Hand-over after Tuesday's visit to the technology museum.

They want a large working model of a communications satellite, with two folding solar wings, two big side dishes and a small steered dish. It will hang over visitors under a glass dome. On ordinary days the wings stay still, but people below should still see how they fold. A few times a year the museum will show the wings working in its hall, which has an overhead track, a floor trolley and a rigging crew. We expect to build two models a year for museums of this kind.

What they need:
- Width on display: 8.5 to 11 m along the wings, and no more than 5 m across the dishes.
- Length at work: 16.5 m is free in the hall.
- Hanging mass: 200 kg at most.
- Losing the main rope must not drop it. The dome's rigging ends in a forged ring rated 1.6 t, with spare anchors around it.
- Any antenna must take a rigger's 50 N knock.
- Once let go, a wing opens by itself within 20 s, gently. An open wing makes a full turn in 90 s or less.
- The big dishes are set by hand anywhere from level to 30° down, and stay there.
- The small dish steers 15° each way about two axes, on display too.
- Supply is 24 V DC at up to 5 A. They ask for 60 W. The hall's desk brings stop, reset and key switches and an RS-485 line.
- Fuses, electronics and wing motors are changed while it hangs.
- No grease or loose parts may fall on visitors.

Price aim: about €150,000 each.

We are an exhibit maker with machining, sheet metal, woodworking, welding and composite benches. Outside firms do casting, moulding, printing, metal spinning, springs, forging, coatings and circuit boards.

**Design reasoning**

**Which wing is open?**

The two length limits settle the display. I take four panels a wing, each 1390 × 960 mm at 1470 mm pitch, on an 890 mm yoke. A wing then reaches 7.4 m from the body's centre. Two open wings make 14.8 m, which suits the hall but not the dome. Two half-folded wings make only 4.7 m and look small. One wing flat and the other in a zigzag, its root folded 76°, gives 9.8 m and shows visitors both states.

**A wing that cannot carry itself**

A plain aluminium panel is too heavy. Two 0.3 mm skins on a 25 mm core are as stiff as 10.5 mm of solid sheet, which would weigh 38 kg a panel, or 300 kg for eight. The sandwich panels come to 6 to 7 kg each with their hinges. Carbon skins would save a little more, but the price aim rules them out. I use 5052 sheet and bought honeycomb, bonded under vacuum.

Even so, the yoke and panels hang with 20, 69.5, 67.5, 67 and 59.5 N. Held level by the root alone, that is about 1000 N m. A root built for this would be a crane joint, so I let the rigging carry the wings in two ways.

On display, stays run from both wings to the ring, and guys steady the long one. Lock pins hold the zigzag. I design them for 150 N m, in case the stays are badly trimmed.

At work, the body is bolted to the trolley with the hinge lines plumb, and each yoke and panel hangs from a carriage on the track. Gravity then neither helps nor hinders a fold. To turn, the latched wing hangs from a spindle at its tip: 147 N × 6.79 m balances the 1000 N m. The worst fold is the middle one, between panels 2 and 3. It sees 147 × 2.96 − 67 × 0.735 − 59.5 × 2.12 = 260 N m. I design for 270.

Two hinges share each fold. The latch pin stands 21 mm from the axis and takes 135 / 0.021 = 6.4 kN, which is 130 MPa in single shear on an 8 mm pin. So latch and hinge pins are hardened, and the leaves are milled from 7075. In the zigzag a 6 mm ball lock pin at 22.5 mm takes 75 / 0.0225 = 3.3 kN of its 17 kN. At the root a 10 mm pin in double shear takes 6.5 kN, or 42 MPa. The yoke's two 28 × 3 mm tubes bear 56 MPa at 150 N m. They are bonded and pinned, because welding would soften them.

**Opening in step**

Ten geared motors could drive the roots and folds, but their cost and cabling work against the price. Springs do it instead. A root turns 90° while each fold turns 180°, so a fold's torque counts twice at the root. With the wing open, the root spring gives 3.7 N m and each fold's pair 2.7, so the root feels 3.7 + 4 × 2 × 2.7 = 25 N m, against an estimated 6 of friction. Stowed, it feels 52.

Free springs would let the panels arrive in any order. Loops of 2 mm rope therefore tie the folds together, and the root pulley has a radius of 32 mm against 16 for the others, which makes the two-to-one ratio. The ropes only keep time. Dampers of 40 N m s/rad at the root and 15 at each fold act there as 40 + 4 × 4 × 15 = 280. A mean net torque of 33 N m then gives 0.12 rad/s, or 13 s for the quarter turn. Spring plungers drop in by themselves when the wing is flat, and a hook on the side wall holds the stowed wing until a finger lets it go.

**Turning a wing**

I estimate the open wing at 49 N m out of balance. A NEMA 23 stepper of 1.8 N m, set to 1.1 of its 1.5 A, gives 1.3 N m. With 70% of that usable, and a 160:1 strain-wave gear at 70%, the shaft gets about 100 N m. The gear is rated 67. A 20:1 planetary gearbox on the same motor would give under 20. A power-off brake of 1.5 N m holds the wing when current fails.

The hollow shaft runs in two 60 × 85 mm angular-contact bearings, 82 mm apart. At 150 N m they see 1.8 kN each. Their seats are bored in one chucking. Shaft seals close the front bearing and the gear, so grease stays in. Slip rings pass the solar cells' current and the latch switches' loop.

**Body and antennas**

The body is 1100 × 1120 × 1250 mm. Its frame is 30 × 30 × 2 mm tube, TIG welded, with lifting eyes in solid blocks on top of the corner posts. Thin laser-cut walls are bonded on. At two a year nothing earns a mould: sheet is cut and folded, dishes are spun over a mandrel, and awkward shapes such as the mast head are sintered in nylon.

Each big dish is 1470 mm long and turns between two brackets. Disc springs press its friction linings with 3 kN: 2 × 3000 × 0.33 × 0.0325 = 64 N m, against 44 from the dish. Clamp screws then lock it. The small dish hangs on two crossed actuators rated 2 N m. It weighs about 0.8 kg at under 0.11 m, so it asks less than 1.

For the knock I check the pole, the one tall antenna that stands on a single thin tube. 50 N at 1.09 m puts 55 MPa into its 28 × 2 mm tube at the weld, about half of the 105 MPa at which welded 6061 yields.

**Wiring, building and service**

One board sits on a tray between the drives. Self-holding relays in the stop loop feed all motor drivers, and a wing's driver wakes only through the desk's key and that wing's nine latch switches. A four-core harness follows each yoke and crosses the folds in slack loops, with plugs at the panels.

The frame is welded first. Root plates and drives go in from inside, then the deck, the antennas and the board, while the frame is open. Walls, dishes and roof follow. Yokes and panels are hung last, one after another. A hatch over a 470 × 900 mm opening in the roof gives access to the board, fuses and motors. Four screws free a motor with its wave generator and leave both splines in place.

**Check against the brief**

- Display width: met, 9.8 m. Across the dishes: met, 4.39 m with both level.
- Length at work: met, 14.8 m over the tip spindles.
- Mass: 150 kg by estimate, perhaps a tenth more. To be weighed; both are under 200.
- Main rope lost: met, as far as the rope goes, by a second 6 mm rope, set taut to its own anchor. Taking 165 kg suddenly, it sees at most 2 × 1.6 = 3.2 kN, and 7 × 19 stainless rope of that size breaks at some 18 kN. Both ropes share the one ring, at a tenth of its rating. The museum has yet to agree to that, and to give the anchor's rating.
- 50 N knock: missed by at least one. Upward on the small dish's rim it makes 50 × 0.30 = 15 N m, above the actuators' 4 N m peak, so the dish would swing. Each actuator needs a slip clutch set to 3 N m and a way to find its zero again, and rubber stops just past 20° must bear the full 15 N m before the dish's back hits the tilt actuator. The whip under the mast is a rubber hose below its nut, because a bare M6 threaded rod of that length would see 50 × 0.112 = 5.6 N m there, over 500 MPa in its 4.8 mm core, and bend. The rod ends 12 mm below the nut, where 50 N makes only 0.6 N m. The pole is worked out above; the other antennas are to be tested. That goes above all for the big dishes, where a knock at the far rim adds 50 × 1.55 = 77 N m to the dish's own 44, more than the linings hold without the clamp screws. Each of these must add (44 + 77 − 64) / (2 × 0.33 × 0.0325) = 2.7 kN, so their tightening torque must be laid down.
- Opening in 20 s: 13 s worked out, to be tested. It ends gently, with the root at (25 − 6) / 280 = 0.07 rad/s.
- Full turn in 90 s: 72 s at 5°/s, to be tested, since the 49 N m is an estimate.
- Big dishes: range missed by half a degree at the rear. The body hangs with a pitch of 4°, so a range that began at the body's own level would start the front dish about 4° down. The brackets' slots therefore let each dish rise 5° above that level and sink 35° below it, 35 + 5 = 40° in all. About its hinge, that leaves each dish 1° for an error in the pitch, which rests on estimated weights and is to be measured. But the body also rolls 17° on display, so the rear dish slopes by only asin(sin 31° × cos 17°) = 29.5°. Before release, the slots must reach 2° further down. Holding is to be tested, as it rests on the linings' friction.
- Small dish: met, 20° each way, on display too. The right wing's folds come over it while stowing, and hang about 300 mm below the deck. At 22° on both axes, where the dish would lean on its stops, its rim rises 58 mm above the gimbal's centre. So the post holds that centre 400 mm below the deck, and 400 − 300 − 58 = 42 mm stay free. At 290 mm, the rim would reach 68 mm into the folds.
- Supply: the budget is 2.5 A, half of what the socket gives. That is 60 W with nothing to spare, so it is to be measured. The desk's stop, reset, key and RS-485 line come in by an eight-pole socket in the roof.
- Service while hanging: met, through the hatch.
- Nothing falls: seals, thread locker and a tethered hatch; to be tested.
- Price: not costed; parts and hours must be added up against the €150,000 before release. Springs instead of fold motors, aluminium skins and no moulds serve it.

Two weak spots remain. The folds have only 4% between 260 and 270 N m, so the tip's pull must be set carefully. And the wings depend on trained riggers: no yoke may ever carry its wing alone. While a wing turns, only the tip's wire prevents that, and the tip rises and falls by 2 × 6.79 × sin 2.5° = 0.6 m, as the open wing stands 2.5° off its turning axis. So a load arrester on its own carriage, a reel that follows the tip and locks if it drops, must back up the wire, and its pull counts toward the 147 N.

The model that follows has neither the load arrester nor the small dish's clutches, zero finding and stops. Next, lengthen the big dishes' slots, and draw and test what backs up the wings and takes the knocks; no release before that.

design.py (build123d, millimetres) builds the pieces and their assembly, and ends with product, the parts list, where each made piece names the folder of its shop programs. Its other words: bodies: what moves as one, the first standing still; joins: how the copies of a body hold; joints: a tree, each at 0 in the pose drawn; stops: copies that meet at the end of a range; couples: gears, screws, belts and cables; springs: their two ends; cables: drawn only; order: each copy with the way it comes from, and how far; show: about six seconds of the product at work; stands: false if it is held, hung or bolted down; mounted: what a wall, door or bench holds; yearly: how many are made in a year; spec: the ratings, loads, sizes and flows of such a product; drives: what moves each axis; tools: tool points with their payload. Part 1 of 5:

FILE: design.py
"""Working museum model of a communications satellite, with two folding solar wings."""

from collections import defaultdict
from math import acos, asin, atan2, copysign, cos, degrees, hypot, radians, sin, sqrt, tan

from build123d import *


# The model is rigged in one of two ways.
# On display, as drawn: it hangs from one ring, stays bear the wings, lock pins hold the roots and the zigzag, and the wing drives are keyed off.
# At work, like a flight craft on the ground, for no such wing bears itself: the body is bolted by its four eye blocks to the hall's trolley, with the wings' axis
# level and the hinge lines plumb, so that neither weight nor a wrong pull turns a fold. Each yoke and panel hangs on edge from a carriage, by a swivel under the head
# of its upper pin (CARRIAGE_PULL, trimmed to 0.5 N; wires plumb to 1 in 1000). Then the stays come off, and the lock pins, while a hand holds the wing's tip.
# The wing is folded by pushing its last panel to the wall, where the hold-down hook keeps it. Let go, it opens against its dampers in 13 s, and the latches drop in.
# It never turns on the carriages. Latched, it is hung by the spindle at its tip (TIP_PULL), all other wires are unhooked, and it turns all round.
CARRIAGE_PULL, TIP_PULL = (20, 69.5, 67.5, 67, 59.5), 147  # newtons: the yoke and panels 1 to 4; the tip

# ---------------------------------------------------------------- sizes
# Body frame: X along the wings, Y through the dish walls, Z away from the antenna deck.
HANG_HEIGHT, ROLL, PITCH = 2487.1, 17, 4  # the long wing's tip is level with z = 0
BODY_W, BODY_D, BODY_H = 1100, 1120, 1250
WALL_T, DECK_T = 1, 2
TUBE, TUBE_WALL, THIN_WALL = 30, 2, 1  # the welded frame
POST_X, POST_Y = BODY_W / 2 - WALL_T - TUBE / 2, BODY_D / 2 - WALL_T - TUBE / 2
TOP_Z, LOW_Z = BODY_H / 2 - WALL_T - TUBE / 2, -BODY_H / 2 + DECK_T + TUBE / 2
CROSS_L, SIDE_L = 2 * POST_X - TUBE, 2 * POST_Y - TUBE
MID_Z, DISH_BEAM_Z, TIE_BEAM_Y, DECK_BEAM_Y, DECK_SCREWS = 95, 455, 100, (-220, 10, 150, 265), (-320, -90, 90, 320)
RIM_SCREWS = (-420, 0, 420)
ROOF_BEAM_X, HATCH_L, HATCH_LAP = 250, 940, 20
HATCH_RIB, HATCH_RIB_Y, HANDLE_SPAN, HANDLE_H = 15, 422, 96, 35
HATCH_SCREWS = [(k * ROOF_BEAM_X, s) for s in RIM_SCREWS for k in (-1, 1)]
RIM_HOLES = [(s, k * POST_Y) for s in RIM_SCREWS for k in (-1, 1)] + [(k * POST_X, s) for s in RIM_SCREWS for k in (-1, 1)]
BEAM_HOLES = [(x, y) for y in DECK_BEAM_Y for x in DECK_SCREWS]
MIRROR_W, MIRROR_H, MIRROR_T, MIRROR_GAP = 1086, 582, 0.5, 36
RELIEF, RELIEF_PITCH = (310, 420), (350, 680)  # windows behind the mirrors
WINDOW_W, WINDOW_H, WINDOW_Z, BAY_DEPTH = 350, 420, -40, 60
SKIRT_H, STAY_RIB, STAY_RIB_L = 155, 12, 130
REST_Y, REST_D, REST_CAP, REST_ROD_L = 148, 10, 16, 200  # two jack screws under the zigzag wing's yoke
HOOK_Y, HOOK_W, HOOK_T, HOOK_NOSE, HOOK_HOLE = 492, 16, 6, 24, 6.2  # the wings' hold-downs, parked in the dark band between the mirrors
HOOK_ANGLE, HOOK_FOOT, HOOK_Z, HOOK_SCREWS = (35, 25, 3), (480, 558), -10, [(POST_Y + k * 7, 7) for k in (-1, 1)]  # their brackets
THREAD_PITCH = {3: 0.5, 4: 0.7, 5: 0.8, 6: 1, 8: 1.25, 10: 1.5, 12: 1.75}
CLEAR = {3: 3.4, 4: 4.5, 5: 5.5, 6: 6.6, 8: 9, 10: 11}
PILOT = 3.4  # for ST4.2 tapping screws
ACCESS = {4: 9, 6: 11}  # a screw's head passes a tube's one wall, and bears on the other

# Fittings on the dish walls: x across, y out of the wall, z up.
TRIPOD_Z, TRIPOD_SPAN, TRIPOD_TIP, TRIPOD_LEG = (345, -580), 185, (80, 80, 195), 14
TRIPOD_FEET = [(0, 0), (TRIPOD_SPAN, 0), (0, TRIPOD_SPAN)]
TRIPOD_EAR, TRIPOD_EAR_T, TRIPOD_PAD = 16, 5, 24  # each screw stands beside its leg
FEED_Z, BAY_FEED_Z, FEED_TILT, FEED_W, FEED_PITCH, FEED_OUT, FEED_BOLTS = -355, -90, 30, 164, 58, 75, (55, 25)
CAN_D, CAN_L, CAN_EDGE, CAN_THREAD = 40, 85, 4, 14
HORN_D, HORN_L, HORN_NECK, HORN_THROAT, HORN_CONE, FLOOR_T = 60, 100, 26, 20, (30, 84), 20
PACK_L, PACK_W, PACK_H, PACK_SCREWS, PACK_TILT, PACK_AT, PACK_FLOOR = 195, 130, 62, 40, 20, (95, 160), 10
ION_D, ION_L = 56, 70
NOZZLE_AT, NOZZLE_PAD = (425, 500), 56

# Main dishes, about their hinge.
DISH_HINGE = (88, 485)
DISH_R, DISH_W, DISH_DEPTH, DISH_T, DISH_CROWN, DISH_CORNER, DISH_TRIM = 735, 1130, 100, 1.2, 120, 420, 10
DISH_AT, DISH_RISE, DISH_RANGE, DISH_POSE = (810, -32), 5, 40, {"front": 0, "rear": 16}  # the range starts above the body's own level, to make up for its pitch
HUB_D, HUB_BORE, HUB_T, HUB_SQUARE = 236, 186, 12, 150
LINING_BORE, LINING_T, DISC_SPRING = 58, 1.5, (28, 1.5, 1.7)  # the spring's outside, thickness and fitted height
ARM, ARM_TAIL, ARM_SCREWS = 25, 30, (-15, 35)
ARM_Z = DISH_AT[1] + DISH_DEPTH + HUB_T
ARM_L = ARM_TAIL + DISH_AT[0] + HUB_SQUARE / 2 + 20
KNUCKLE_R, BRACKET_T, BRACKET_FOOT, AXLE_L, AXLE_HOLE, AXLE_BARREL = 36, 16, 440, 245, 10.2, 44
BARREL_RELIEF = (14, 85)
BRACKET_WINDOW, BRACKET_THREAD, KNUCKLE_THREAD = (34, 543), 16, 13
BRACKET_SLOPE = [(DISH_HINGE[0] + 46, DISH_HINGE[1] + 26), (26, BODY_H / 2)]
BRACKET_X = HUB_SQUARE / 2 + ARM / 2 + LINING_T + BRACKET_T / 2
LOCK_R, LOCK_SLOT = 24, 9  # quadrant slots of the dishes and the wing roots
STRUT_D, STRUT_L, STRUT_SEAT, STRUTS = 12, 835, 22, ((40, 9.8), (120, 5.4))  # (distance from the wall, lean)

PLATE_W, PLATE_T, PLATE_BOLT, PLATE_NOTCH, CLINCH_HOLE, CLINCH_ACCESS = 150, 10, 55, (40, 35), 8.7, 14
HOUSING_D, HOUSING_L, FLANGE_D, FLANGE_T, FLANGE_PCD, SPIGOT_D = 116, 202, 148, 8, 132, 96
BEARING_ID, BEARING_OD, BEARING_W, BEARING_Z = 60, 85, 13, (13, 95)  # 71912
STATOR_D, TAIL_D, TAIL_SHOULDER, SHAFT_BORE, SHAFT_NOSE, SHAFT_END, SHAFT_COLLAR = 99, 40, 44, 16, -4, 212, 65
NUT_Z, NUT_W = BEARING_Z[1] + BEARING_W, 11  # KM12, M60 x 2
HALL_Z, HALL_GAP, HALL_L, MAGNET_SEAT, BEARING_SHOULDER = 58, 1.5, 40, (6.1, 3.2), 79
LEAD_Z, LEAD_HOLE, SLOT_END, HARNESS_HOLE, SHAFT_BORE_END = 125, 9, 149, 9, 136
HOUSING_THREAD, FORK_THREAD, CUP_THREAD = 11, 14, 11
RING_Z, RING_L, RING_ROTOR, RESOLVER_Z, RESOLVER_L, RESOLVER_ROTOR, SPACER_D = 130, 45, 54, 180, 16, 66, 46
CUP_D, CUP_L, CUP_PCD, CUP_PILOT, CUP_BOSS, SPLINE_D, SPLINE_W, SPLINE_PCD, GEAR_RATIO = 63.5, 34, 30, 20, 3, 85, 10, 75, 160  # strain wave, size 25
CASE_D, CASE_BORE, CASE_SPIGOT, CASE_FLANGE, CASE_PCD, CASE_THREAD = 96, 67, 3, 7, 108, 12
FRONT_SEAL, GEAR_SEAL = (SHAFT_COLLAR, BEARING_OD, 10), (TAIL_D, 52, CASE_FLANGE)  # DIN 3760: shaft, seat, width
CAP_Z, CAP_T, CAP_POCKET = SHAFT_END + CUP_L + 1, 10, (7.6, 4.5)
CAP_RING, CAP_GROOVE = (82, 1.5), (6, 8, 82.6)  # the O-ring; its groove's two walls, and its root
MOTOR_W, MOTOR_L, MOTOR_HOLES, MOTOR_PILOT, MOTOR_SHAFT = 56.4, 76, 47.14, 38.1, 6.35  # NEMA 23
BRAKE_D, BRAKE_L = 52, 40

# Wings: x outward, y along the hinges, cells toward -z.
ROOT_OUT, DROOP, ROOT_RANGE, WING_POSE = 60, 2.5, 90, {"left": 0, "right": 76}
FORK_R, FORK_GAP, FORK_CHEEK, FORK_BASE, FORK_PILOT, FORK_SCREWS = 34, 32, 10, 14, 22, (9.5, 19)
FORK_BACK = -ROOT_OUT - SHAFT_NOSE
LUG_R, LUG_T, LUG_HEAD, LUG_HEAD_W, LUG_HEAD_H, LUG_END = 32, FORK_GAP - 0.1, (38, 62), 84, 56, 96
ROOT_PIN, ROOT_BUSH, ROOT_PULLEY_R, ROOT_PULLEY_HUB, ROOT_PEG_ANGLE, ROOT_ANCHOR = 10, 14, 32, 34, 135, -30
ROOT_LATCH_R, ROOT_LATCH_ANGLE, ROOT_LATCH_L, ROOT_CATCH_DEPTH = 25, 225, 78, 13
ROOT_LOCK_D, ROOT_LOCK_R, ROOT_LOCK_ANGLE, ROOT_LOCK_NECK, ROOT_LOCK_PULL = 10, 23, 90, 62, 70  # ball lock pin
DAMPER_D, DAMPER_L, DAMPER_HUB, DAMPER_GAP, DAMPER_ARM, DAMPER_ARM_T, DAMPER_PIN, DAMPER_PIN_L = 68, 12, 30, 0.5, 50, 4, 8, 40
ROOT_GUIDE_H, ROOT_GUIDE_R, ROOT_GUIDE_SCREWS, ROOT_GUIDE_THREAD = 74, 50, 16, 12
ROOT_WIRE, ROOT_COIL_R, ROOT_TURNS, ROOT_COIL_L, ROOT_LEG, ROOT_PRELOAD = 4, 15, 11, 52, 54, 85  # 3.7 N m open, 7.6 stowed
ROOT_DOWELS, SPRING_PIN, SPRING_PIN_L, SPRING_PIN_SEAT, ROOT_ARBOR_D, ROOT_ARBOR_FLANGE = (-36, 48), 8, (16, 60), 16, 23, 34
YOKE_L, YOKE_TUBE, YOKE_WALL, YOKE_START, YOKE_BAR, YOKE_BAR_T = 890, 28, 3, 16, 530, 10
YOKE_FOOT, YOKE_SLEEVE, YOKE_SEAT, YOKE_BORE, YOKE_PIN, YOKE_THREAD = (54, 36, 26), 35, 36, YOKE_TUBE + 0.2, 5, 16  # the tubes' sockets
PANEL_L, PANEL_W, PANEL_GAP, PANELS = 1390, 960, 80, 4
CORE_T, SKIN_T, CHANNEL_W, CHANNEL_T = 25, 0.3, 15, 1.5
BAR_T, BAR_WALL, BAR_L, BAR_THREAD = 25, 1.5, PANEL_W - 2 * CHANNEL_W - 0.2, 13
CORE_L, CORE_EDGE, DUCT_W = PANEL_L - 2 * BAR_T - 0.2, PANEL_W / 2 - 18, 14
INSERT_H, INSERT_T, INSERT_SPAN, TENON_T, TENON_L = 21, 16, (-25, 64), 10, 60
CARRIAGE_PIN, CARRIAGE_PIN_L, LAST_PIN_X = 8, 12, -84  # each pin stands at its panel's centre of mass
SPINDLE_L, SPINDLE_FOOT, SPINDLE_D, SPINDLE_NECK = 68, 24, 16, (12, 10)
SOCKET_COLLAR, SOCKET_NOSE, SOCKET_TAIL, SOCKET_ACCESS, PLUG_H, PLUG_TAIL = 3, 6, 9, 19, 16, 14
EYE_T, EYE_FOOT, EYE_AT, EYE_R, EYE_HOLE, EYE_LIP = 12, 6, (16, 24), 10, 8, 4
FIELD_L, FIELD_W, FIELD_T, FIELD_PITCH, CELL_ROWS, CELL_SEAM = 318, 930, 0.5, 346, 7, (3, 0.2)
HINGE_Y, EYE_Y, STAYED, GUYED = 200, 430, {"left": (1, 2), "right": (1, 3)}, {"left": (3, 4), "right": ()}  # wires at the outer ends of these panels
LEAF_R, LEAF_T, LEAF_BASE, LEAF_SPAN, LEAF_SCREWS = 28, 12, 11, (-25, 25), [(y, z) for y in (-19, 19) for z in (-5.5, 5.5)]
FIRST_SPAN, FIRST_ARM = (-99, 37), 16
LEAF_DROP, FIRST_DROP, LEAF_GAP = 16, 36, 1  # from the hinge's axis to the panel's middle
LEAF_X, LEAF_FACE = PANEL_GAP / 2 - LEAF_BASE, LEAF_GAP + LEAF_T
PIN_D, BUSH_D, LATCH_R, LATCH_ANGLE, DOWEL_R = 8, 10, 21, -69, 10.5
LATCH_D, LATCH_PIN, LATCH_STROKE, LATCH_THREAD, LATCH_L, LATCH_HEX = 12, 8, 12, 30, 105, 6  # indexing plunger
LATCH_NOSE, LATCH_CLEAR, CATCH_D = (5, 4), 0.3, 8.2  # the pin's cone finds its catch 4 degrees before flat
LOCK_D, LOCK_GRIP, LOCK_NECK, LOCK_TIP, LOCK_PLAY, LOCK_PULL, PULL_RING = 6, 70, 20, 7, 0.1, 90, 22  # ball lock pin
BUSH_FLANGE, ARBOR_D, ARBOR_PLAY, PIN_PLAY, PEG_D, PEG_SEAT, LONG_PEG, TIGHT = 15, 19, 0.2, 0.06, 4, 8, 45, 0.02
HINGE_CLIP, ROOT_CLIP, CLIP_PLAY = (6, 12, 0.7), (8, 16, 1), 0.1  # DIN 6799: groove, outside, thickness
PIN_HRC = 50  # hinge and root pins bear the same force as the hardened latch and lock pins beside them
PULLEY_R, PULLEY_W, PULLEY_HUB, PULLEY_HUB_L, PULLEY_RIM, ANCHOR = 16, 32, 31, 11, 3, 115
GROOVE_Z, GROOVE_W, DRUM_Z, ADJUSTER_Z, ADJUSTER_D, ADJUSTER_THREAD = 19, 2.4, 22.5, 27.4, 6, 8  # along a pulley
ROPE_D, ROPE_SLOT, BALL_POCKET, ROPE_HOLE, ROPE_HOLE_Z = 2, 3, 5, 14, -2
ROPE_Y = {1: LEAF_FACE + GROOVE_Z, -1: LEAF_FACE + ADJUSTER_Z}  # of the strand that passes under a pulley, and over it
DUCT_Y = HINGE_Y + round(sum(ROPE_Y.values()) / 2)
SHEAVE_R, SHEAVE_D, SHEAVE_W, SHEAVE_PIN, SHEAVE_PIN_L, SHEAVE_AT = 8.5, 20, 7, 5, 20, (28.5, 3)
GUIDE_CHEEK, GUIDE_R, GUIDE_FOOT, GUIDE_SCREWS = 2.5, 8, 4.5, [(y, -6.5) for y in (51, 59.5)]
FAIRLEAD_L, FAIRLEAD_SPAN, FAIRLEAD_SCREW = 12, (28, 53), (46.5, 6)
FOLD_DAMPER_ARM, DAMPER_BUSH, COVER_HUB, COVER_T = (2, 12), 8, 14, 2.5  # the arm's distance from the pulley, and its width
WIRE, COIL_R, TURNS, COIL_Y, LEG, LEG_HOLE, PRELOAD = 2.8, 12, 18, (-95, -33), PANEL_GAP / 2 + BAR_T, 3, 170  # 1.36 N m open, 2.8 stowed; a leg lies in both walls of its bar

# Antenna deck: (x, y) on the deck, depths below it.
TERMINAL_AT, TERMINAL_TILT = (-222, -592, -937), 10
TERMINAL_W, TERMINAL_H, TERMINAL_L, TERMINAL_STEP = 465, 400, 570, (160, 70)
TERMINAL_LEGS, TERMINAL_LEG_X, LEG_FLANGE = (130, 430), 190, 32
TERMINAL_RIB, TERMINAL_RIB_L, TERMINAL_RIB_AT = 20, 400, (70, 140)
BARREL_D, BARREL_L, BARREL_T, MIRROR_DEPTH = 220, 230, 1.5, 60
VENT_D, VENT_IN, DRAIN_CORNER, DRAIN_D = 40, 40, 12, 8  # let the anodising baths in and out
DRUM_AT, DRUM_POST, DRUM_POST_L, DRUM_FOOT = (-190, 300), 100, 370, 150
DRUM_D, DRUM_L, DRUM_END, DRUM_BOX, DRUM_BOX_TURN = 200, 280, 232, (130, 165, 250), 240
DRUM_BOX_LIFT, DRUM_BOX_SCREWS, DRUM_BOX_FLOOR = 20, (50, 200), 6
FOOT_D, FOOT_T, FOOT_PCD = 76, 6, 58
MAST_AT, MAST_H, MAST_R, MAST_TOP_R, MAST_TUBE, APEX_D = (308, -128), 1050, 165, 19, 25, 84
HEAD_TOP, HEAD_LOW, HEAD_H, HEAD_TURN, HEAD_ROD, HEAD_ROD_SEAT, HEAD_BOX = 310, 90, 145, 25, 16, 7.5, (85, 120, 60)
HEAD_BOSS_D, HEAD_SCREW_L = 11, 22  # a boss behind each rod takes its screw
BEACON_D, BEACON_L, BEACON_EDGE, BEACON_R, BUTTON_D, BUTTON_L, BUTTON_THREAD, WHIP_L, WHIP_HOSE = 55, 80, 2, 170, 32, 16, 9, 170, (6, 10, 112)  # the hose's bore, outside and length
POLE_AT, POLE_H, POLE_ARM, POLE_D, POLE_BEND, POLE_PAD = (25, 205), 1092, 170, 28, 70, (220, 76, 4)
FEEDER_AT, FEEDER_DROP, FEEDER_POST, FEEDER_RANGE = (350, 325), 400, 38, 20  # the stowed right wing's folds pass above the dish
FEEDER_R, FEEDER_DEPTH, FEEDER_CROWN, FEEDER_T = 300, 58, 45, 1
GIMBAL_T, GIMBAL_W, GIMBAL_H, GIMBAL_OUT, CABLE_HOLE = 3, 46, 53, 36, 18
SERVO_D, SERVO_L, SERVO_FLANGE, SERVO_HOLES, SERVO_PILOT, SERVO_NOSE, SERVO_PCD = 32, 45, 40, 31, 22, 8, 12
HOOD_AT, SENSOR_AT, LAMP_AT, RADIO_AT, RADIO = (335, -420), (255, -512), (440, -330), (-440, 330), (120, 60, 260)

# Electrics
BOARD_L, BOARD_W, BOARD_T, BOARD_HOLES, STANDOFF, STANDOFF_D, TRAY_SCREWS = 220, 150, 1.6, (210, 140), 8, 4.2, 60
BOARD_CORNER, TIE_Y, TIE_H, TIE_LOOP = 3, 100, 50, 12
FUSE_POSTS = [(-105, 10), (-68, -10), (-16, 10), (50, 10)]  # back the board where fuses are pushed in
BOARD_Z = MID_Z + TUBE / 2 + DECK_T + STANDOFF
SOCKET_AT, DESK_AT, STOP_AT = (300, 60), (300, 140), (300, -60)
HANGER, GUY_WAY, SAFETY_WAY, WIRE_SHOWN, RIGGING_SCREW = (260, 100, 1390), (-3, 0, 4), (0, 1, 50), 700, (10, 90, 200)  # its diameter, and its ends' distances from the eye
# Pin 1 of each connector, on the board.
PLUGS = {"supply": (-93, 67), "stop": (-76, 67), "desk": (-58, 67), "left motor": (-80, -67), "right motor": (-42, -67), "tilt motor": (12, -67), "lean motor": (50, -67),
         "left sensors": (-28, 67), "right sensors": (12, 67), "left wing": (44, 67), "right wing": (72, 67)}

# Middle lines of the folded pieces.
SKIRT_LINE = [(-34, -1), (-1, -1), (-1, -SKIRT_H)]
STAY_LINE = [(-148, -1), (-112, -1), (-3, -118), (-3, -SKIRT_H + 2)]
STAY_BOLT = -SKIRT_H + 14
BAY_LINE = [(k * x, y) for k in (-1, 1) for x, y in ((WINDOW_W / 2 + 26, -0.5), (WINDOW_W / 2 + 1, -0.5), (WINDOW_W / 2 + 1, -BAY_DEPTH - 0.5))[::-k]]
FEED_LINE = [(1, 42), (1, 0), (1 + 100 * cos(radians(FEED_TILT)), -100 * sin(radians(FEED_TILT)))]
HOOD_LINE = [(20, -1), (-80, -1), (-175, -190)]
HOOD_BEND, HOOD_W = 100, 120
CASE_LINE = [(TERMINAL_L, TERMINAL_H / 2 - 0.5), (0.5, TERMINAL_H / 2 - 0.5), (0.5, -TERMINAL_H / 2)]
FLOOR_LINE = [(1, -TERMINAL_H / 2 + 0.5), (TERMINAL_STEP[0], -TERMINAL_H / 2 + 0.5), (TERMINAL_STEP[0], -TERMINAL_H / 2 + TERMINAL_STEP[1]),
              (TERMINAL_L - 0.5, -TERMINAL_H / 2 + TERMINAL_STEP[1]), (TERMINAL_L - 0.5, TERMINAL_H / 2 - 1)]
CRADLE_LINE = [(26, GIMBAL_H - 1.5), (-GIMBAL_OUT + 1.5, GIMBAL_H - 1.5), (-GIMBAL_OUT + 1.5, -GIMBAL_W / 2)]
ELBOW_OUT = GIMBAL_OUT - SERVO_NOSE
ELBOW_LINE = [(-ELBOW_OUT + 1.5, -14), (-ELBOW_OUT + 1.5, ELBOW_OUT + 4.5), (GIMBAL_W / 2, ELBOW_OUT + 4.5)]
HANGER_OUT = ELBOW_OUT + GIMBAL_T + SERVO_NOSE
HANGER_LINE = [(HANGER_OUT + 1.5, 14), (HANGER_OUT + 1.5, -GIMBAL_H + 1.5), (-16, -GIMBAL_H + 1.5)]

X, Y, Z = Vector(1, 0, 0), Vector(0, 1, 0), Vector(0, 0, 1)
UP = (Align.CENTER, Align.CENTER, Align.MIN)
CORNERS = [(1, 1), (-1, 1), (-1, -1), (1, -1)]


# ---------------------------------------------------------------- features
def polar(r, angle):
    return r * cos(radians(angle)), r * sin(radians(angle))


def circle_of(count, diameter, start=0):
    return [polar(diameter / 2, start + 360 * k / count) for k in range(count)]


def rod(start, way, d, length, mode=Mode.ADD):
    with Locations(Plane(start, z_dir=way)):
        Cylinder(d / 2, length, align=UP, mode=mode)


def bore(start, way, d, depth):
    rod(start, way, d, depth, Mode.SUBTRACT)


def tap(start, way, d, depth):
    """A blind thread, drilled three pitches deeper."""
    bore(start, way, d, depth)
    bore(start, way, d - THREAD_PITCH[d], depth + 3 * THREAD_PITCH[d])


def dowel_seat(start, way, d, depth):
    """A blind reamed hole, drilled deeper."""
    bore(start, way, d, depth)
    bore(start, way, round(d - 0.2, 1), depth + 3)


def tube_seat(start, way, size, screw):
    """A screw goes this way through a tube, and its head seats on the far wall."""
    bore(start, way, ACCESS[screw], TUBE_WALL)
    bore(start, way, CLEAR[screw], size)


def outline(points, plane=Plane.XY):
    with BuildSketch() as sketch:
        with BuildLine():
            Polyline(*points, close=True)
        make_face()
    return plane * sketch.sketch


def turn(profile):
    """Revolves (radius, z) about Z."""
    revolve(outline(profile, Plane.XZ), Axis.Z)


def strip(line, t, radius=None):
    """The section of a folded strip: thickness t about its middle line, inner bend radius t unless given."""
    points = [Vector(*p) for p in line]
    ways = [(b - a).normalized() for a, b in zip(points, points[1:])]
    sides = [Z.cross(w) for w in ways]
    mitres = [sides[0], *((a + b) / (1 + a.dot(b)) for a, b in zip(sides, sides[1:])), sides[-1]]
    left, right = ([p + m * k * t / 2 for p, m in zip(points, mitres)] for k in (1, -1))
    with BuildSketch() as sketch:
        with BuildLine():
            Polyline(*right, *left[::-1], close=True)
        make_face()
        for k in range(1, len(points) - 1):
            inner, outer = (left, right) if ways[k - 1].cross(ways[k]).Z > 0 else (right, left)
            for corner, r in ((inner[k], radius or t), (outer[k], (radius or t) + t)):
                fillet(sketch.vertices().sort_by_distance(corner)[0], r)
    return sketch.sketch


def fold(line, t, width, radius=None):
    extrude(strip(line, t, radius), width / 2, both=True)


def box_tube(w, h, wall, start, end):
    with BuildSketch() as sketch:
        Rectangle(w, h)
        Rectangle(w - 2 * wall, h - 2 * wall, mode=Mode.SUBTRACT)
    extrude(Plane.XY.offset(start) * sketch.sketch, end - start)


def round_tube(d, wall, length, mitre=0):
    """A tube along Z from 0; both ends are mitred alike, rising with x."""
    rod((0, 0, -d), Z, d, length + 2 * d)
    bore((0, 0, -d), Z, d - 2 * wall, length + 2 * d)
    normal = (-sin(radians(mitre)), 0, cos(radians(mitre)))
    split(bisect_by=Plane((0, 0, 0), z_dir=normal), keep=Keep.TOP)
    split(bisect_by=Plane((0, 0, length), z_dir=normal), keep=Keep.BOTTOM)


def holes(points, d, mode=Mode.SUBTRACT):
    with Locations(*points):
        Circle(d / 2, mode=mode)


def quadrant(start, span):
    """The slot in which an M8 screw swings through span degrees, from stop to stop."""
    play = degrees((LOCK_SLOT - 8) / 2 / LOCK_R)
    with BuildSketch() as sketch:
        with BuildLine(mode=Mode.PRIVATE) as path:
            CenterArc((0, 0), LOCK_R, start + play, span - 2 * play)
        SlotArc(path.edge(), LOCK_SLOT)
    return sketch.sketch


def bowl_centre(radius, depth, crown, t):
    """The height of the centre of a dish's sphere."""
    return ((depth - t) ** 2 + crown ** 2 - radius ** 2) / (2 * (depth - t))


def bowl(radius, depth, crown, t):
    """Half section of a dish, hollow side down: the rim lies at z = 0, and the back of its flat crown at z = depth."""
    centre = bowl_centre(radius, depth, crown, t)
    inner = hypot(radius, centre)
    grow = (inner + t) / inner
    with BuildSketch() as sketch:
        with BuildLine():
            top = sqrt((inner + t) ** 2 - (depth - centre) ** 2), depth
            rim = radius * grow, centre * (1 - grow)
            Polyline((crown, depth - t), (0, depth - t), (0, depth), top)
            RadiusArc(top, rim, inner + t)
            Line(rim, (radius, 0))
            RadiusArc((radius, 0), (crown, depth - t), -inner)
        make_face()
    return Plane.XZ * sketch.sketch


# ---------------------------------------------------------------- frame and walls
def tripod_holes():
    return [(k * (POST_X - a), z + b * (1 if z < 0 else -1)) for k in (-1, 1) for z in TRIPOD_Z for a, b in TRIPOD_FEET]


def make_post():
    with BuildPart() as post:
        box_tube(TUBE, TUBE, TUBE_WALL, LOW_Z - TUBE / 2, TOP_Z - TUBE / 2)
        for x, z in tripod_holes():
            if x == POST_X:
                bore((0, TUBE / 2, z), -Y, PILOT, TUBE_WALL)
        for y, z in HOOK_SCREWS:
            bore((TUBE / 2, y - POST_Y, z), -X, PILOT, TUBE)
    return post.part


def make_eye_block():
    with BuildPart() as block:
        Box(TUBE, TUBE, TUBE)
        bore((0, 0, TUBE / 2), -Z, 10, TUBE)
    return block.part


def clinch_seats(spots):
    """Clinch nuts are pressed into a tube's inner wall, through the outer one."""
    for z in spots:
        bore((0, TUBE / 2, z), -Y, CLINCH_ACCESS, TUBE_WALL)
        bore((0, TUBE / 2, z), -Y, CLINCH_HOLE, TUBE)


def make_rail(length, across, screw, nuts=()):
    """A frame tube with pilot holes for a deck, and two screw seats toward +y."""
    with BuildPart() as rail:
        box_tube(TUBE, TUBE, TUBE_WALL, -length / 2, length / 2)
        for z in RIM_SCREWS:
            bore((TUBE / 2, 0, z), -X, PILOT, TUBE_WALL)
        for z in (-across, across):
            tube_seat((0, -TUBE / 2, z), Y, TUBE, screw)
        clinch_seats(nuts)
    return rail.part


def make_cross_rail():
    return make_rail(CROSS_L, BRACKET_X, 6)


def make_side_rail():
    return make_rail(SIDE_L, PACK_SCREWS, 4, (-REST_Y, REST_Y))


def make_side_beam():
    with BuildPart() as beam:
        box_tube(TUBE, TUBE, TUBE_WALL, -SIDE_L / 2, SIDE_L / 2)
        clinch_seats((-PLATE_BOLT, PLATE_BOLT))
    return beam.part


def make_drilled_beam(length, pilots):
    with BuildPart() as beam:
        box_tube(TUBE, TUBE, TUBE_WALL, -length / 2, length / 2)
        for z in pilots:
            bore((TUBE / 2, 0, z), -X, PILOT, TUBE_WALL)
    return beam.part


def make_cross_beam():
    return make_drilled_beam(CROSS_L, DECK_SCREWS)


def make_roof_beam():
    return make_drilled_beam(SIDE_L, RIM_SCREWS)


def make_tray_beam():
    return make_drilled_beam(CROSS_L, (-TRAY_SCREWS, TRAY_SCREWS))


PLATE_SCREWS = [(a * PLATE_BOLT, b * MID_Z) for a, b in CORNERS]


def make_root_plate():
    """Screwed to two side beams from inside the body, where its screws stay in reach; shims under its corners set the wing's axis."""
    with BuildPart() as plate:
        with BuildSketch():
            RectangleRounded(PLATE_W, 2 * MID_Z + TUBE, 5)
            with Locations((0, MID_Z + TUBE / 2)):  # for the tray beam
                RectangleRounded(PLATE_NOTCH[0], 2 * PLATE_NOTCH[1], 5, mode=Mode.SUBTRACT)
            Circle(SPIGOT_D / 2, mode=Mode.SUBTRACT)
            holes(FLANGE_SCREWS, 6)
            holes(PLATE_SCREWS, CLEAR[6])
        extrude(amount=PLATE_T)
    return plate.part


def make_dish_wall(window):
    with BuildPart() as wall:
        with BuildSketch():
            Rectangle(BODY_W, BODY_H)
            holes(tripod_holes(), CLEAR[4])
            holes([(k * BRACKET_X, z) for k in (-1, 1) for z in (DISH_BEAM_Z, TOP_Z)], CLEAR[6])
            if window:
                with Locations((0, WINDOW_Z)):
                    RectangleRounded(WINDOW_W, WINDOW_H, 5, mode=Mode.SUBTRACT)
            else:
                holes([(k * FEED_BOLTS[0], FEED_Z + FEED_BOLTS[1]) for k in (-1, 1)], CLEAR[6])
        extrude(amount=WALL_T)
    return wall.part


def make_front_wall():
    return make_dish_wall(False)


def make_rear_wall():
    return make_dish_wall(True)


def make_side_wall():
    with BuildPart() as wall:
        with BuildSketch():
            Rectangle(BODY_D - 2 * WALL_T, BODY_H)
            Circle(SHAFT_COLLAR / 2 + 2, mode=Mode.SUBTRACT)
            holes([(k * PACK_SCREWS, TOP_Z) for k in (-1, 1)] + HOOK_SCREWS, CLEAR[4])
            holes([(k * REST_Y, LOW_Z) for k in (-1, 1)], CLEAR[6])
            with GridLocations(*RELIEF_PITCH, 3, 2):
                RectangleRounded(*RELIEF, 20, mode=Mode.SUBTRACT)
        extrude(amount=WALL_T)
    return wall.part


def make_radiator():
    with BuildPart() as mirror_sheet:
        with BuildSketch():
            with Locations((0, (MIRROR_GAP + MIRROR_H) / 2)):
                RectangleRounded(MIRROR_W, MIRROR_H, 2)
            Circle(42, mode=Mode.SUBTRACT)
        extrude(amount=MIRROR_T)
    return mirror_sheet.part


def shifted(points, by):
    return [(x + by[0], y + by[1]) for x, y in points]


def terminal_leg(depth):
    """A leg of the optical terminal: its web's y under the deck, and its middle line from there."""
    s, c = sin(radians(TERMINAL_TILT)), cos(radians(TERMINAL_TILT))
    y, z = TERMINAL_AT[1] + depth * c - (TERMINAL_H / 2 + 1) * s, TERMINAL_AT[2] + depth * s + (TERMINAL_H / 2 + 1) * c + BODY_H / 2
    return y, [(LEG_FLANGE, -1), (0, -1), (0, z), (-LEG_FLANGE * c, z - LEG_FLANGE * s)]


MAST_TURNS = (-90, 30, 150)
FEET = [*shifted([polar(MAST_R, a) for a in MAST_TURNS], MAST_AT), POLE_AT, FEEDER_AT]
FOOT_SCREWS = [shifted(circle_of(3, FOOT_PCD), foot) for foot in FEET]
DRUM_SCREWS = [(a * (DRUM_FOOT / 2 - 11), b * (DRUM_FOOT / 2 - 11)) for a, b in CORNERS]
LEG_BOLT = 20
TERMINAL_BOLTS = [(TERMINAL_AT[0] + k * TERMINAL_LEG_X, terminal_leg(d)[0] + LEG_BOLT) for d in TERMINAL_LEGS for k in (-1, 1)]
HOOD_BOLTS = shifted([(4, -25), (4, 25)], HOOD_AT)
RADIO_SCREWS = [(0, -90), (0, 90)]


def make_deck():
    with BuildPart() as deck:
        with BuildSketch():
            RectangleRounded(2 * POST_X + TUBE - 0.6, 2 * POST_Y + TUBE - 0.6, 2)
            holes(RIM_HOLES + BEAM_HOLES + shifted(RADIO_SCREWS, RADIO_AT), CLEAR[4])
            holes([*sum(FOOT_SCREWS, []), *shifted(DRUM_SCREWS, DRUM_AT), *TERMINAL_BOLTS, *HOOD_BOLTS, SENSOR_AT, LAMP_AT], CLEAR[6])
            holes([FEEDER_AT], CABLE_HOLE + 2)
        extrude(amount=DECK_T)
    return deck.part


def make_roof():
    with BuildPart() as roof:
        with BuildSketch():
            RectangleRounded(2 * POST_X + TUBE - 0.6, 2 * POST_Y + TUBE - 0.6, 2)
            RectangleRounded(2 * ROOF_BEAM_X - TUBE, HATCH_L - 2 * HATCH_LAP, 20, mode=Mode.SUBTRACT)
            holes(RIM_HOLES + HATCH_SCREWS, CLEAR[4])
            holes([(a * POST_X, b * POST_Y) for a, b in CORNERS], CLEAR[10])
            holes([(a * NOZZLE_AT[0], b * NOZZLE_AT[1]) for a, b in CORNERS], CLEAR[6])
            holes([SOCKET_AT, DESK_AT], 16.2)
            holes([STOP_AT], 22.3)  # IEC 60947-5-1, 22 mm
        extrude(amount=WALL_T)
    return roof.part


HANDLE_SCREWS, HATCH_RIB_L = [(0, k * HANDLE_SPAN / 2) for k in (-1, 1)], 2 * ROOF_BEAM_X - TUBE - 4


def make_hatch():
    """Comes off while the model hangs; the board, its fuse and both motors are changed through it."""
    with BuildPart() as hatch:
        with BuildSketch():
            RectangleRounded(2 * ROOF_BEAM_X + TUBE, HATCH_L, 10)
            holes(HATCH_SCREWS + HANDLE_SCREWS, CLEAR[4])
        extrude(amount=WALL_T)
    return hatch.part


def make_hatch_rib():
    """Drops between the roof beams, so that the unscrewed hatch stays on the sloping roof."""
    with BuildPart() as rib:
        box_tube(HATCH_RIB, HATCH_RIB, THIN_WALL, -HATCH_RIB_L / 2, HATCH_RIB_L / 2)
    return rib.part


def make_handle():
    with BuildPart() as handle:
        with BuildLine():
            FilletPolyline(*[(0, k * HANDLE_SPAN / 2, z) for k, z in ((-1, 0), (-1, HANDLE_H), (1, HANDLE_H), (1, 0))], radius=12)
        with BuildSketch():
            holes(HANDLE_SCREWS[:1], 10, Mode.ADD)
        sweep()
        for x, y in HANDLE_SCREWS:
            bore((x, y, 0), Z, 4, 10)
    return handle.part


def make_thruster_pad():
    return make_disc(NOZZLE_PAD, DECK_T, CLEAR[6])


def make_skirt():
    with BuildPart() as skirt:
        fold(SKIRT_LINE, DECK_T, BODY_D)
        for z in RIM_SCREWS:
            bore((POST_X - BODY_W / 2, 0, z), -Y, CLEAR[4], DECK_T)
        for k in (-1, 1):
            bore((0, STAY_BOLT, k * POST_Y), -X, CLEAR[6], DECK_T)
    return skirt.part


def make_skirt_stay():
    with BuildPart() as stay:
        fold(STAY_LINE, DECK_T, 20)
        bore((RIM_SCREWS[-1] - BODY_W / 2, 0, 0), -Y, CLEAR[4], DECK_T)
        bore((-DECK_T, STAY_BOLT, 0), -X, CLEAR[6], DECK_T)
    return stay.part


def make_stay_rib():
    with BuildPart() as rib:
        box_tube(STAY_RIB, STAY_RIB, THIN_WALL, -STAY_RIB_L / 2, STAY_RIB_L / 2)
    return rib.part


def make_feed_bay():
    with BuildPart() as bay:
        fold(BAY_LINE, WALL_T, WINDOW_H + 40)
        for k in (-1, 1):
            bore((k * FEED_BOLTS[0], -BAY_DEPTH, BAY_FEED_Z + FEED_BOLTS[1] - WINDOW_Z), -Y, CLEAR[6], WALL_T)
    return bay.part


# ---------------------------------------------------------------- fittings on the walls
def make_tripod():
    with BuildPart() as tripod:
        tip = Vector(TRIPOD_TIP)
        rod(tip - Z * 18, Z, 32, 30)
        for x, y in TRIPOD_FEET:
            screw = Vector(x, y)
            root = screw + Vector(tip.X - x, tip.Y - y).normalized() * TRIPOD_EAR
            foot = root + Z * 11
            with BuildSketch():
                SlotCenterPoint((screw + root) / 2, root, 20)
            extrude(amount=TRIPOD_EAR_T)
            rod(root, Z, 22, 20)
            rod(foot, tip - foot, TRIPOD_LEG, (tip - foot).length)
            bore(screw, Z, CLEAR[4], TRIPOD_EAR_T)
        bore(tip + Z * 12, -Z, 20, 5)
    return tripod.part


def make_tripod_pad():
    return make_disc(TRIPOD_PAD, DECK_T, PILOT)


def feed_seat(x, side):
    """On the feed bracket's shelf: side 1 is its upper face."""
    way, normal = Vector(*polar(1, -FEED_TILT)), Vector(*polar(1, 90 - FEED_TILT))
    return Plane(Vector(*FEED_LINE[1], x) + way * FEED_OUT + normal * side * DECK_T / 2, z_dir=normal * side)


def make_feed_bracket():
    with BuildPart() as bracket:
        fold(FEED_LINE, DECK_T, FEED_W)
        for k in (-1, 1):
            bore((0, FEED_BOLTS[1], k * FEED_BOLTS[0]), X, CLEAR[6], DECK_T)
        for k in (-1, 0, 1):
            seat = feed_seat(k * FEED_PITCH, 1)
            bore(seat.origin, -seat.z_dir, CLEAR[6], DECK_T)
    return bracket.part


def make_can(d, length, edge, thread=CAN_THREAD):
    """A turned body that stands on an M6 thread."""
    with BuildPart() as can:
        turn([(0, 0), (d / 2 - 0.5, 0), (d / 2, 0.5), (d / 2, length - edge), (d / 2 - edge, length), (0, length)])
        tap((0, 0, 0), Z, 6, thread)
    return can.part


def make_feed_can():
    return make_can(CAN_D, CAN_L, CAN_EDGE)


def make_beacon():
    return make_can(BEACON_D, BEACON_L, BEACON_EDGE)


def make_button():
    return make_can(BUTTON_D, BUTTON_L, CAN_EDGE, BUTTON_THREAD)


def make_horn():
    with BuildPart() as horn:
        neck, mouth, throat, (low, high) = HORN_NECK / 2, HORN_D / 2, HORN_THROAT / 2, HORN_CONE
        turn([(3, 0), (neck - 0.5, 0), (neck, 0.5), (neck, low), (mouth, high), (mouth, HORN_L), (mouth - 2, HORN_L), (mouth - 2, high), (throat, low), (throat, FLOOR_T), (3, FLOOR_T)])
    return horn.part


def make_ion_thruster():
    with BuildPart() as thruster:
        r = ION_D / 2
        turn([(3, 0), (r - 8, 0), (r, 8), (r, ION_L), (r - 3, ION_L), (r - 3, FLOOR_T), (3, FLOOR_T)])
    return thruster.part


def pack_seat(x):
    return Plane((x, 0, -8), z_dir=(sin(radians(PACK_TILT)), 0, cos(radians(PACK_TILT))))


def make_thruster_bracket():
    """x runs out of the side wall, z = 0 is the line of its screws."""
    with BuildPart() as bracket:
        top = 15
        with BuildSketch(Plane.YZ):
            with Locations((0, top - PACK_H / 2)):
                RectangleRounded(PACK_W, PACK_H, 5)
        with BuildSketch(Plane.YZ.offset(PACK_L)):
            with Locations((0, top - PACK_H + 10)):
                RectangleRounded(ION_D + 10, 20, 5)
        loft()
        for x in PACK_AT:
            seat = pack_seat(x)
            rod(seat.origin, -seat.z_dir, ION_D - 8, 24)
            bore(seat.origin, seat.z_dir, ION_D + 4, 40)
            bore(seat.origin, -seat.z_dir, CLEAR[6], PACK_FLOOR)
            bore(seat.origin - seat.z_dir * PACK_FLOOR, -seat.z_dir, 19, 50)
        with Locations((0, 0, -7)):  # room for the radiator
            Box(2, PACK_W, PACK_H, align=(Align.CENTER, Align.CENTER, Align.MAX), mode=Mode.SUBTRACT)
        with Locations((42, 0, top - PACK_H)):
            Box(44, 80, 2 * 36, mode=Mode.SUBTRACT)
        for k in (-1, 1):
            bore((0, k * PACK_SCREWS, 0), X, PILOT, 16)
    return bracket.part


# ---------------------------------------------------------------- main dishes
DISH_SCREWS = circle_of(4, (HUB_D + HUB_BORE) / 2)


def dish_rim():
    with BuildSketch() as rim:
        Circle(DISH_R)
        Rectangle(DISH_W, 3 * DISH_R, mode=Mode.INTERSECT)
        fillet(rim.vertices(), DISH_CORNER)
    return rim.sketch


def make_dish():
    with BuildPart() as dish:
        revolve(bowl(DISH_R + DISH_TRIM, DISH_DEPTH, DISH_CROWN, DISH_T), Axis.Z)
        extrude(dish_rim(), DISH_DEPTH + DISH_T, mode=Mode.INTERSECT)
        for x, y in DISH_SCREWS:
            bore((x, y, DISH_DEPTH), -Z, CLEAR[6], DISH_T)
    return dish.part


def make_dish_hub():
    with BuildPart() as hub:
        with BuildSketch():
            Circle(HUB_D / 2)
            Circle(HUB_BORE / 2, mode=Mode.SUBTRACT)
            holes([(a * HUB_SQUARE / 2, b * HUB_SQUARE / 2) for a, b in CORNERS] + DISH_SCREWS, 6)
        extrude(amount=HUB_T)
    return hub.part


ARM_HOLES = [*ARM_SCREWS, DISH_AT[0] - HUB_SQUARE / 2, DISH_AT[0] + HUB_SQUARE / 2]


def make_dish_arm():
    with BuildPart() as arm:
        box_tube(ARM, ARM, TUBE_WALL, -ARM_TAIL, ARM_L - ARM_TAIL)
        for z in ARM_HOLES:
            tube_seat((ARM / 2, 0, z), -X, ARM, 6)
    return arm.part


def make_dish_knuckle():
    """x runs along the dish arm, y up, z along the hinge."""
    with BuildPart() as knuckle:
        with BuildSketch():
            Circle(KNUCKLE_R)
            Polygon((-KNUCKLE_R, 0), (KNUCKLE_R, 0), (ARM_SCREWS[1] + 12, ARM_Z), (-ARM_TAIL, ARM_Z), align=None)
            holes([(0, 0)], AXLE_HOLE)
            holes([(0, LOCK_R)], 8)
        extrude(amount=ARM / 2, both=True)
        for x in ARM_SCREWS:
            tap((x, ARM_Z, 0), -Y, 6, KNUCKLE_THREAD)
    return knuckle.part


def strut_line(out, lean):
    """Where a strut starts, in the bracket's plane, and its way."""
    way = Vector(sin(radians(lean)), -cos(radians(lean)))
    return Vector(out, BRACKET_FOOT) - way * STRUT_SEAT, way


def make_dish_bracket():
    """x runs out of the wall, y up, z along the hinge."""
    with BuildPart() as bracket:
        with BuildSketch() as side:
            Polygon((0, BRACKET_FOOT), (BRACKET_SLOPE[0][0], BRACKET_FOOT), *BRACKET_SLOPE, (0, BODY_H / 2), align=None)
            fillet(side.vertices().group_by(Axis.X)[-1].sort_by(Axis.Y)[-1], 30)
            holes([DISH_HINGE], AXLE_HOLE)
            holes([BRACKET_WINDOW], 44)
            with Locations(DISH_HINGE):
                add(quadrant(90 + DISH_RISE - DISH_RANGE, DISH_RANGE), mode=Mode.SUBTRACT)
        extrude(amount=BRACKET_T / 2, both=True)
        for y in (DISH_BEAM_Z, TOP_Z):
            tap((0, y, 0), X, 6, BRACKET_THREAD)
        for strut in STRUTS:
            start, way = strut_line(*strut)
            bore(start, way, STRUT_D + 0.1, STRUT_SEAT + 5)
    return bracket.part


def make_dish_barrel():
    with BuildPart() as barrel:
        half, inner, r = (HUB_SQUARE - ARM) / 2, AXLE_HOLE / 2, AXLE_BARREL / 2
        wide, step = BARREL_RELIEF[0] / 2, half - BARREL_RELIEF[1]
        turn([(inner, -half), (r - 1, -half), (r, 1 - half), (r, half - 1), (r - 1, half), (wide, half), (wide, step + 0.6 * wide), (inner, step + 0.6 * inner)])
    return barrel.part


def make_disc_spring():
    """Drawn as it is pressed, 0.5 flatter than it is free."""
    with BuildPart() as spring:
        inner, r, t, h = AXLE_HOLE / 2, DISC_SPRING[0] / 2, *DISC_SPRING[1:]
        turn([(inner, h - t), (r - 1, 0), (r, 0), (r, t), (inner + 1, h), (inner, h)])
    return spring.part


def make_dish_strut():
    with BuildPart() as strut:
        round_tube(STRUT_D, THIN_WALL, STRUT_L)
    return strut.part


STRUT_ENDS = [start + way * STRUT_L for start, way in (strut_line(*s) for s in STRUTS)]
STRUT_WAY = (strut_line(*STRUTS[0])[1] + strut_line(*STRUTS[1])[1]).normalized()
STRUT_APART = abs((STRUT_ENDS[1] - STRUT_ENDS[0]).dot(Z.cross(STRUT_WAY)))
STRUT_END, STRUT_SOCKET, STRUT_SOCKETS = (40, 20, 12), STRUT_D + 0.6, [k * (STRUT_APART / 2 + 0.2) for k in (-1, 1)]


def make_strut_end():
    with BuildPart() as end:
        Box(*STRUT_END, align=UP)
        for x in STRUT_SOCKETS:
            bore((x, 0, 0), Z, STRUT_SOCKET, STRUT_END[2])
    return end.part


# ---------------------------------------------------------------- wing drive
FLANGE_SCREWS, HOUSING_SCREWS, CUP_SCREWS, SPLINE_SCREWS = circle_of(6, FLANGE_PCD, 30), circle_of(8, CASE_PCD, 22.5), circle_of(8, CUP_PCD), circle_of(12, SPLINE_PCD)
CAP_SCREWS = SPLINE_SCREWS[::3]  # these pass through the motor plate too
RING_SCREWS = [screw for screw in SPLINE_SCREWS if screw not in CAP_SCREWS]
STATOR_Z = (RING_Z + RING_L / 2, RESOLVER_Z + RESOLVER_L / 2)
MOTOR_SCREWS = [(a * MOTOR_HOLES / 2, b * MOTOR_HOLES / 2) for a, b in CORNERS]
FORK_HOLES = [(a * FORK_SCREWS[0], b * FORK_SCREWS[1]) for a, b in CORNERS]
FLANGE_Z = WALL_T + TUBE + PLATE_T

def make_drive_housing():
    """Its bearing seats are M7, and the shaft's are k5."""
    with BuildPart() as housing:
        spigot, seat, r, room = SPIGOT_D / 2 - 0.02, BEARING_OD / 2 - 0.01, HOUSING_D / 2, STATOR_D / 2
        turn([(seat + 0.5, 2), (spigot - 0.5, 2), (spigot, 2.5), (spigot, FLANGE_Z), (FLANGE_D / 2, FLANGE_Z), (FLANGE_D / 2, FLANGE_Z + FLANGE_T), (r, FLANGE_Z + FLANGE_T),
              (r, HOUSING_L - 0.5), (r - 0.5, HOUSING_L), (room + 0.5, HOUSING_L), (room, HOUSING_L - 0.5), (room, NUT_Z + 2), (seat, NUT_Z + 1), (seat, BEARING_Z[1]),
              (BEARING_SHOULDER / 2, BEARING_Z[1]), (BEARING_SHOULDER / 2, BEARING_Z[0] + BEARING_W), (seat, BEARING_Z[0] + BEARING_W), (seat, 2.5)])
        for x, y in FLANGE_SCREWS:
            bore((x, y, FLANGE_Z), Z, CLEAR[6], FLANGE_T)
        for x, y in HOUSING_SCREWS:
            tap((x, y, HOUSING_L), -Z, 4, HOUSING_THREAD)
        for k in (-1, 1):
            bore((k * r, 0, HALL_Z), -X * k, 8, r - BEARING_SHOULDER / 2 + 1)  # M8 x 1 for the Hall sensors
        for z in STATOR_Z:
            bore((-r, 0, z), X, 5, 12)
        with BuildSketch(Plane.YZ.offset(r)):  # the stators' leads slide in along this slot
            SlotCenterPoint((0, HOUSING_L), (0, SLOT_END), LEAD_HOLE)
        extrude(amount=-12, mode=Mode.SUBTRACT)
    return housing.part


def make_drive_shaft():
    with BuildPart() as shaft:
        pilot, seat, tail, nose = FORK_PILOT / 2 - 0.02, BEARING_ID / 2 + 0.005, TAIL_D / 2 - 0.025, SHAFT_NOSE
        shoulder, spigot = TAIL_SHOULDER / 2, CUP_PILOT / 2 - 0.01
        turn([(0, SHAFT_BORE_END), (SHAFT_BORE / 2, SHAFT_BORE_END - 0.3 * SHAFT_BORE), (SHAFT_BORE / 2, nose - 6), (pilot - 0.5, nose - 6), (pilot, nose - 5.5), (pilot, nose),
              (SHAFT_COLLAR / 2 - 0.8, nose), (SHAFT_COLLAR / 2, nose + 2), (SHAFT_COLLAR / 2, BEARING_Z[0]),
              (seat, BEARING_Z[0]), (seat, NUT_Z + NUT_W), (seat - 1.5, NUT_Z + NUT_W + 1.5), (shoulder, NUT_Z + NUT_W + 1.5), (shoulder, RING_Z), (tail, RING_Z), (tail, SHAFT_END - 1.5), (tail - 0.6, SHAFT_END),
              (spigot, SHAFT_END), (spigot, SHAFT_END + 2), (spigot - 0.5, SHAFT_END + 2.5), (0, SHAFT_END + 2.5)])
        for x, y in FORK_HOLES:
            tap((x, y, nose), Z, 6, FORK_THREAD)
        for x, y in CUP_SCREWS:
            tap((x, y, SHAFT_END), -Z, 6, CUP_THREAD)
        bore((seat, 0, HALL_Z), -X, *MAGNET_SEAT)  # the zero magnet
        bore((0, shoulder, LEAD_Z), -Y, HARNESS_HOLE, shoulder)  # the harness, from the slip ring
    return shaft.part


def make_slot_plug():
    """Clips over the stators' leads, and shuts their slot in the housing; it is bedded in silicone."""
    r = HOUSING_D / 2
    with BuildPart() as plug:
        with BuildSketch(Plane.YZ.offset(r)):
            SlotCenterPoint((0, HOUSING_L), (0, SLOT_END), LEAD_HOLE - 0.3)
            with Locations((0, HOUSING_L - 0.2)):
                Rectangle(2 * LEAD_HOLE, HOUSING_L, align=(Align.CENTER, Align.MIN), mode=Mode.SUBTRACT)
            for z in STATOR_Z:
                SlotCenterPoint((LEAD_HOLE, z), (0, z), 4.2, mode=Mode.SUBTRACT)
        extrude(amount=STATOR_D / 2 + 1 - r)
    return plug.part


def make_gear_case():
    """Keeps the gear's grease from the resolver and the slip ring. One bore centres the circular spline and the motor plate."""
    pilot, r, seat, seal, room = STATOR_D / 2 - 0.02, CASE_D / 2, SPLINE_D / 2 + 0.02, GEAR_SEAL[1] / 2, CASE_BORE / 2
    start, floor, step, end = HOUSING_L - CASE_SPIGOT, HOUSING_L + CASE_FLANGE, CAP_Z - SPLINE_W, CAP_Z + CAP_T
    with BuildPart() as case:
        turn([(TAIL_SHOULDER / 2, start), (pilot - 0.5, start), (pilot, start + 0.5), (pilot, HOUSING_L), (HOUSING_D / 2, HOUSING_L), (HOUSING_D / 2, floor), (r, floor), (r, end - 0.5), (r - 0.5, end),
              (seat + 0.5, end), (seat, end - 1.2), (seat, step), (room, step), (room, floor), (seal + 0.4, floor), (seal, floor - 1), (seal, HOUSING_L), (TAIL_SHOULDER / 2, HOUSING_L)])
        for x, y in HOUSING_SCREWS:
            bore((x, y, HOUSING_L), Z, CLEAR[4], CASE_FLANGE)
        for x, y in SPLINE_SCREWS:
            tap((x, y, step), -Z, 4, CASE_THREAD)
    return case.part


def make_motor_plate():
    """Comes out with the motor and the wave generator after four screws."""
    with BuildPart() as plate:
        r, motor, (low, high, root) = SPLINE_D / 2, MOTOR_PILOT / 2 + 0.02, CAP_GROOVE
        turn([(motor, 0), (r - 0.3, 0), (r, 0.3), (r, low), (root / 2, low), (root / 2, high), (r, high), (r, CAP_T - 0.3), (r - 0.3, CAP_T), (motor + 0.3, CAP_T), (motor, CAP_T - 0.3)])
        for points, d, depth in ((CAP_SCREWS, CLEAR[4], CAP_T), (MOTOR_SCREWS, 4, CAP_T), (RING_SCREWS, *CAP_POCKET)):
            for x, y in points:
                bore((x, y, 0), Z, d, depth)
    return plate.part


def make_shaft_seal(shaft, seat, width):
    """Its lip points to +z, toward the grease."""
    with BuildPart() as seal:
        lip, r = shaft / 2 - 0.1, seat / 2
        turn([(lip + 1, 0), (r, 0), (r, width), (r - 1.5, width), (r - 1.5, 1.5), (lip + 2.5, 1.5), (lip + 2.5, width - 1), (lip + 1, width - 1), (lip, width - 2)])
    return seal.part


def make_o_ring(inner, cord):
    with BuildPart() as ring:
        Torus((inner + cord) / 2, cord / 2)
    return ring.part


def make_ring(inner, outer, length):
    with BuildPart() as ring:
        turn([(inner / 2, 0), (outer / 2, 0), (outer / 2, length), (inner / 2, length)])
    return ring.part


def make_rotor_spacer():
    return make_sleeve(TAIL_D + 0.1, SPACER_D, RESOLVER_Z - RING_Z - RING_L)


def make_bearing_outer():
    with BuildPart() as ring:
        r = BEARING_OD / 2
        turn([(34.05, 0.4), (38.5, 0.4), (38.5, 0), (r, 0), (r, BEARING_W), (38.5, BEARING_W), (38.5, BEARING_W - 0.4), (34.05, BEARING_W - 0.4)])
    return ring.part


def make_lock_nut():
    with BuildPart() as nut:
        turn([(30, 0), (34, 0), (40, 3), (40, NUT_W), (30, NUT_W)])
        with PolarLocations(40, 4):
            Box(6, 7, 3 * NUT_W, mode=Mode.SUBTRACT)
    return nut.part


def make_slip_ring_stator():
    with BuildPart() as stator:
        inner, r = RING_ROTOR / 2 + 0.05, STATOR_D / 2 - 0.03
        turn([(inner, 0), (r, 0), (r, RING_L), (inner, RING_L)])
        for k in (1, 2):  # three stacked modules
            z = k * RING_L / 3
            revolve(outline([(r - 1.5, z - 0.5), (r + 1, z - 0.5), (r + 1, z + 0.5), (r - 1.5, z + 0.5)], Plane.XZ), Axis.Z, mode=Mode.SUBTRACT)
    return stator.part


def make_flexspline():
    with BuildPart() as cup:
        inner, boss, r = CUP_PILOT / 2, TAIL_D / 2, CUP_D / 2
        turn([(inner, 0), (r, 0), (r, CUP_L), (r - 0.8, CUP_L), (r - 0.8, 1), (boss, 1), (boss, CUP_BOSS), (inner, CUP_BOSS)])
        for x, y in CUP_SCREWS:
            bore((x, y, 0), Z, CLEAR[6], CUP_BOSS)
    return cup.part


def make_circular_spline():
    with BuildPart() as spline:
        with BuildSketch():
            Circle(SPLINE_D / 2)
            Circle(CUP_D / 2 + 0.05, mode=Mode.SUBTRACT)
            holes(SPLINE_SCREWS, CLEAR[4])
        extrude(amount=SPLINE_W)
    return spline.part


def motor_shaft(play=0):
    """The section of the motor's shaft, with its flat."""
    with BuildSketch() as sketch:
        Circle(MOTOR_SHAFT / 2 + play)
        with Locations((MOTOR_SHAFT - 0.5 + play, 0)):
            Rectangle(MOTOR_SHAFT, MOTOR_SHAFT, mode=Mode.SUBTRACT)
    return sketch.sketch


def make_wave_generator():
    with BuildPart() as plug:
        turn([(0, 0), (CUP_D / 2 - 0.85, 0), (CUP_D / 2 - 0.85, 9), (8, 9), (8, 12), (0, 12)])
        extrude(motor_shaft(0.02), 12, mode=Mode.SUBTRACT)
    return plug.part


def make_motor_case():
    """Its face lies on z = 0, and the shaft points to -z."""
    with BuildPart() as case:
        with BuildSketch():
            RectangleRounded(MOTOR_W, MOTOR_W, 4)
        extrude(amount=MOTOR_L)
        rod((0, 0, 0), -Z, MOTOR_PILOT, 1.6)
        rod((0, 0, MOTOR_L), Z, BRAKE_D, BRAKE_L)
        for x, y in MOTOR_SCREWS:
            bore((x, y, 0), Z, 5, 5)
            with Locations((x * 1.1, y * 1.1, 5)):
                Box(14, 14, MOTOR_L, align=UP, mode=Mode.SUBTRACT)
        bore((0, 0, -1.6), Z, MOTOR_SHAFT + 0.1, 8.6)
        bore((0, 0, 7), Z, 36.2, 50)
    return case.part


def make_motor_rotor():
    with BuildPart() as rotor:
        rod((0, 0, 7.1), Z, 36, 49.8)
        rod((0, 0, 7.1), -Z, MOTOR_SHAFT, 10.1)
        extrude(Plane.XY.offset(-3) * motor_shaft(), -18)
    return rotor.part


def make_hall_sensor():
    with BuildPart() as sensor:
        rod((0, 0, 0), Z, 8, HALL_L)
        rod((0, 0, HALL_L), Z, 5, 6)
    return sensor.part
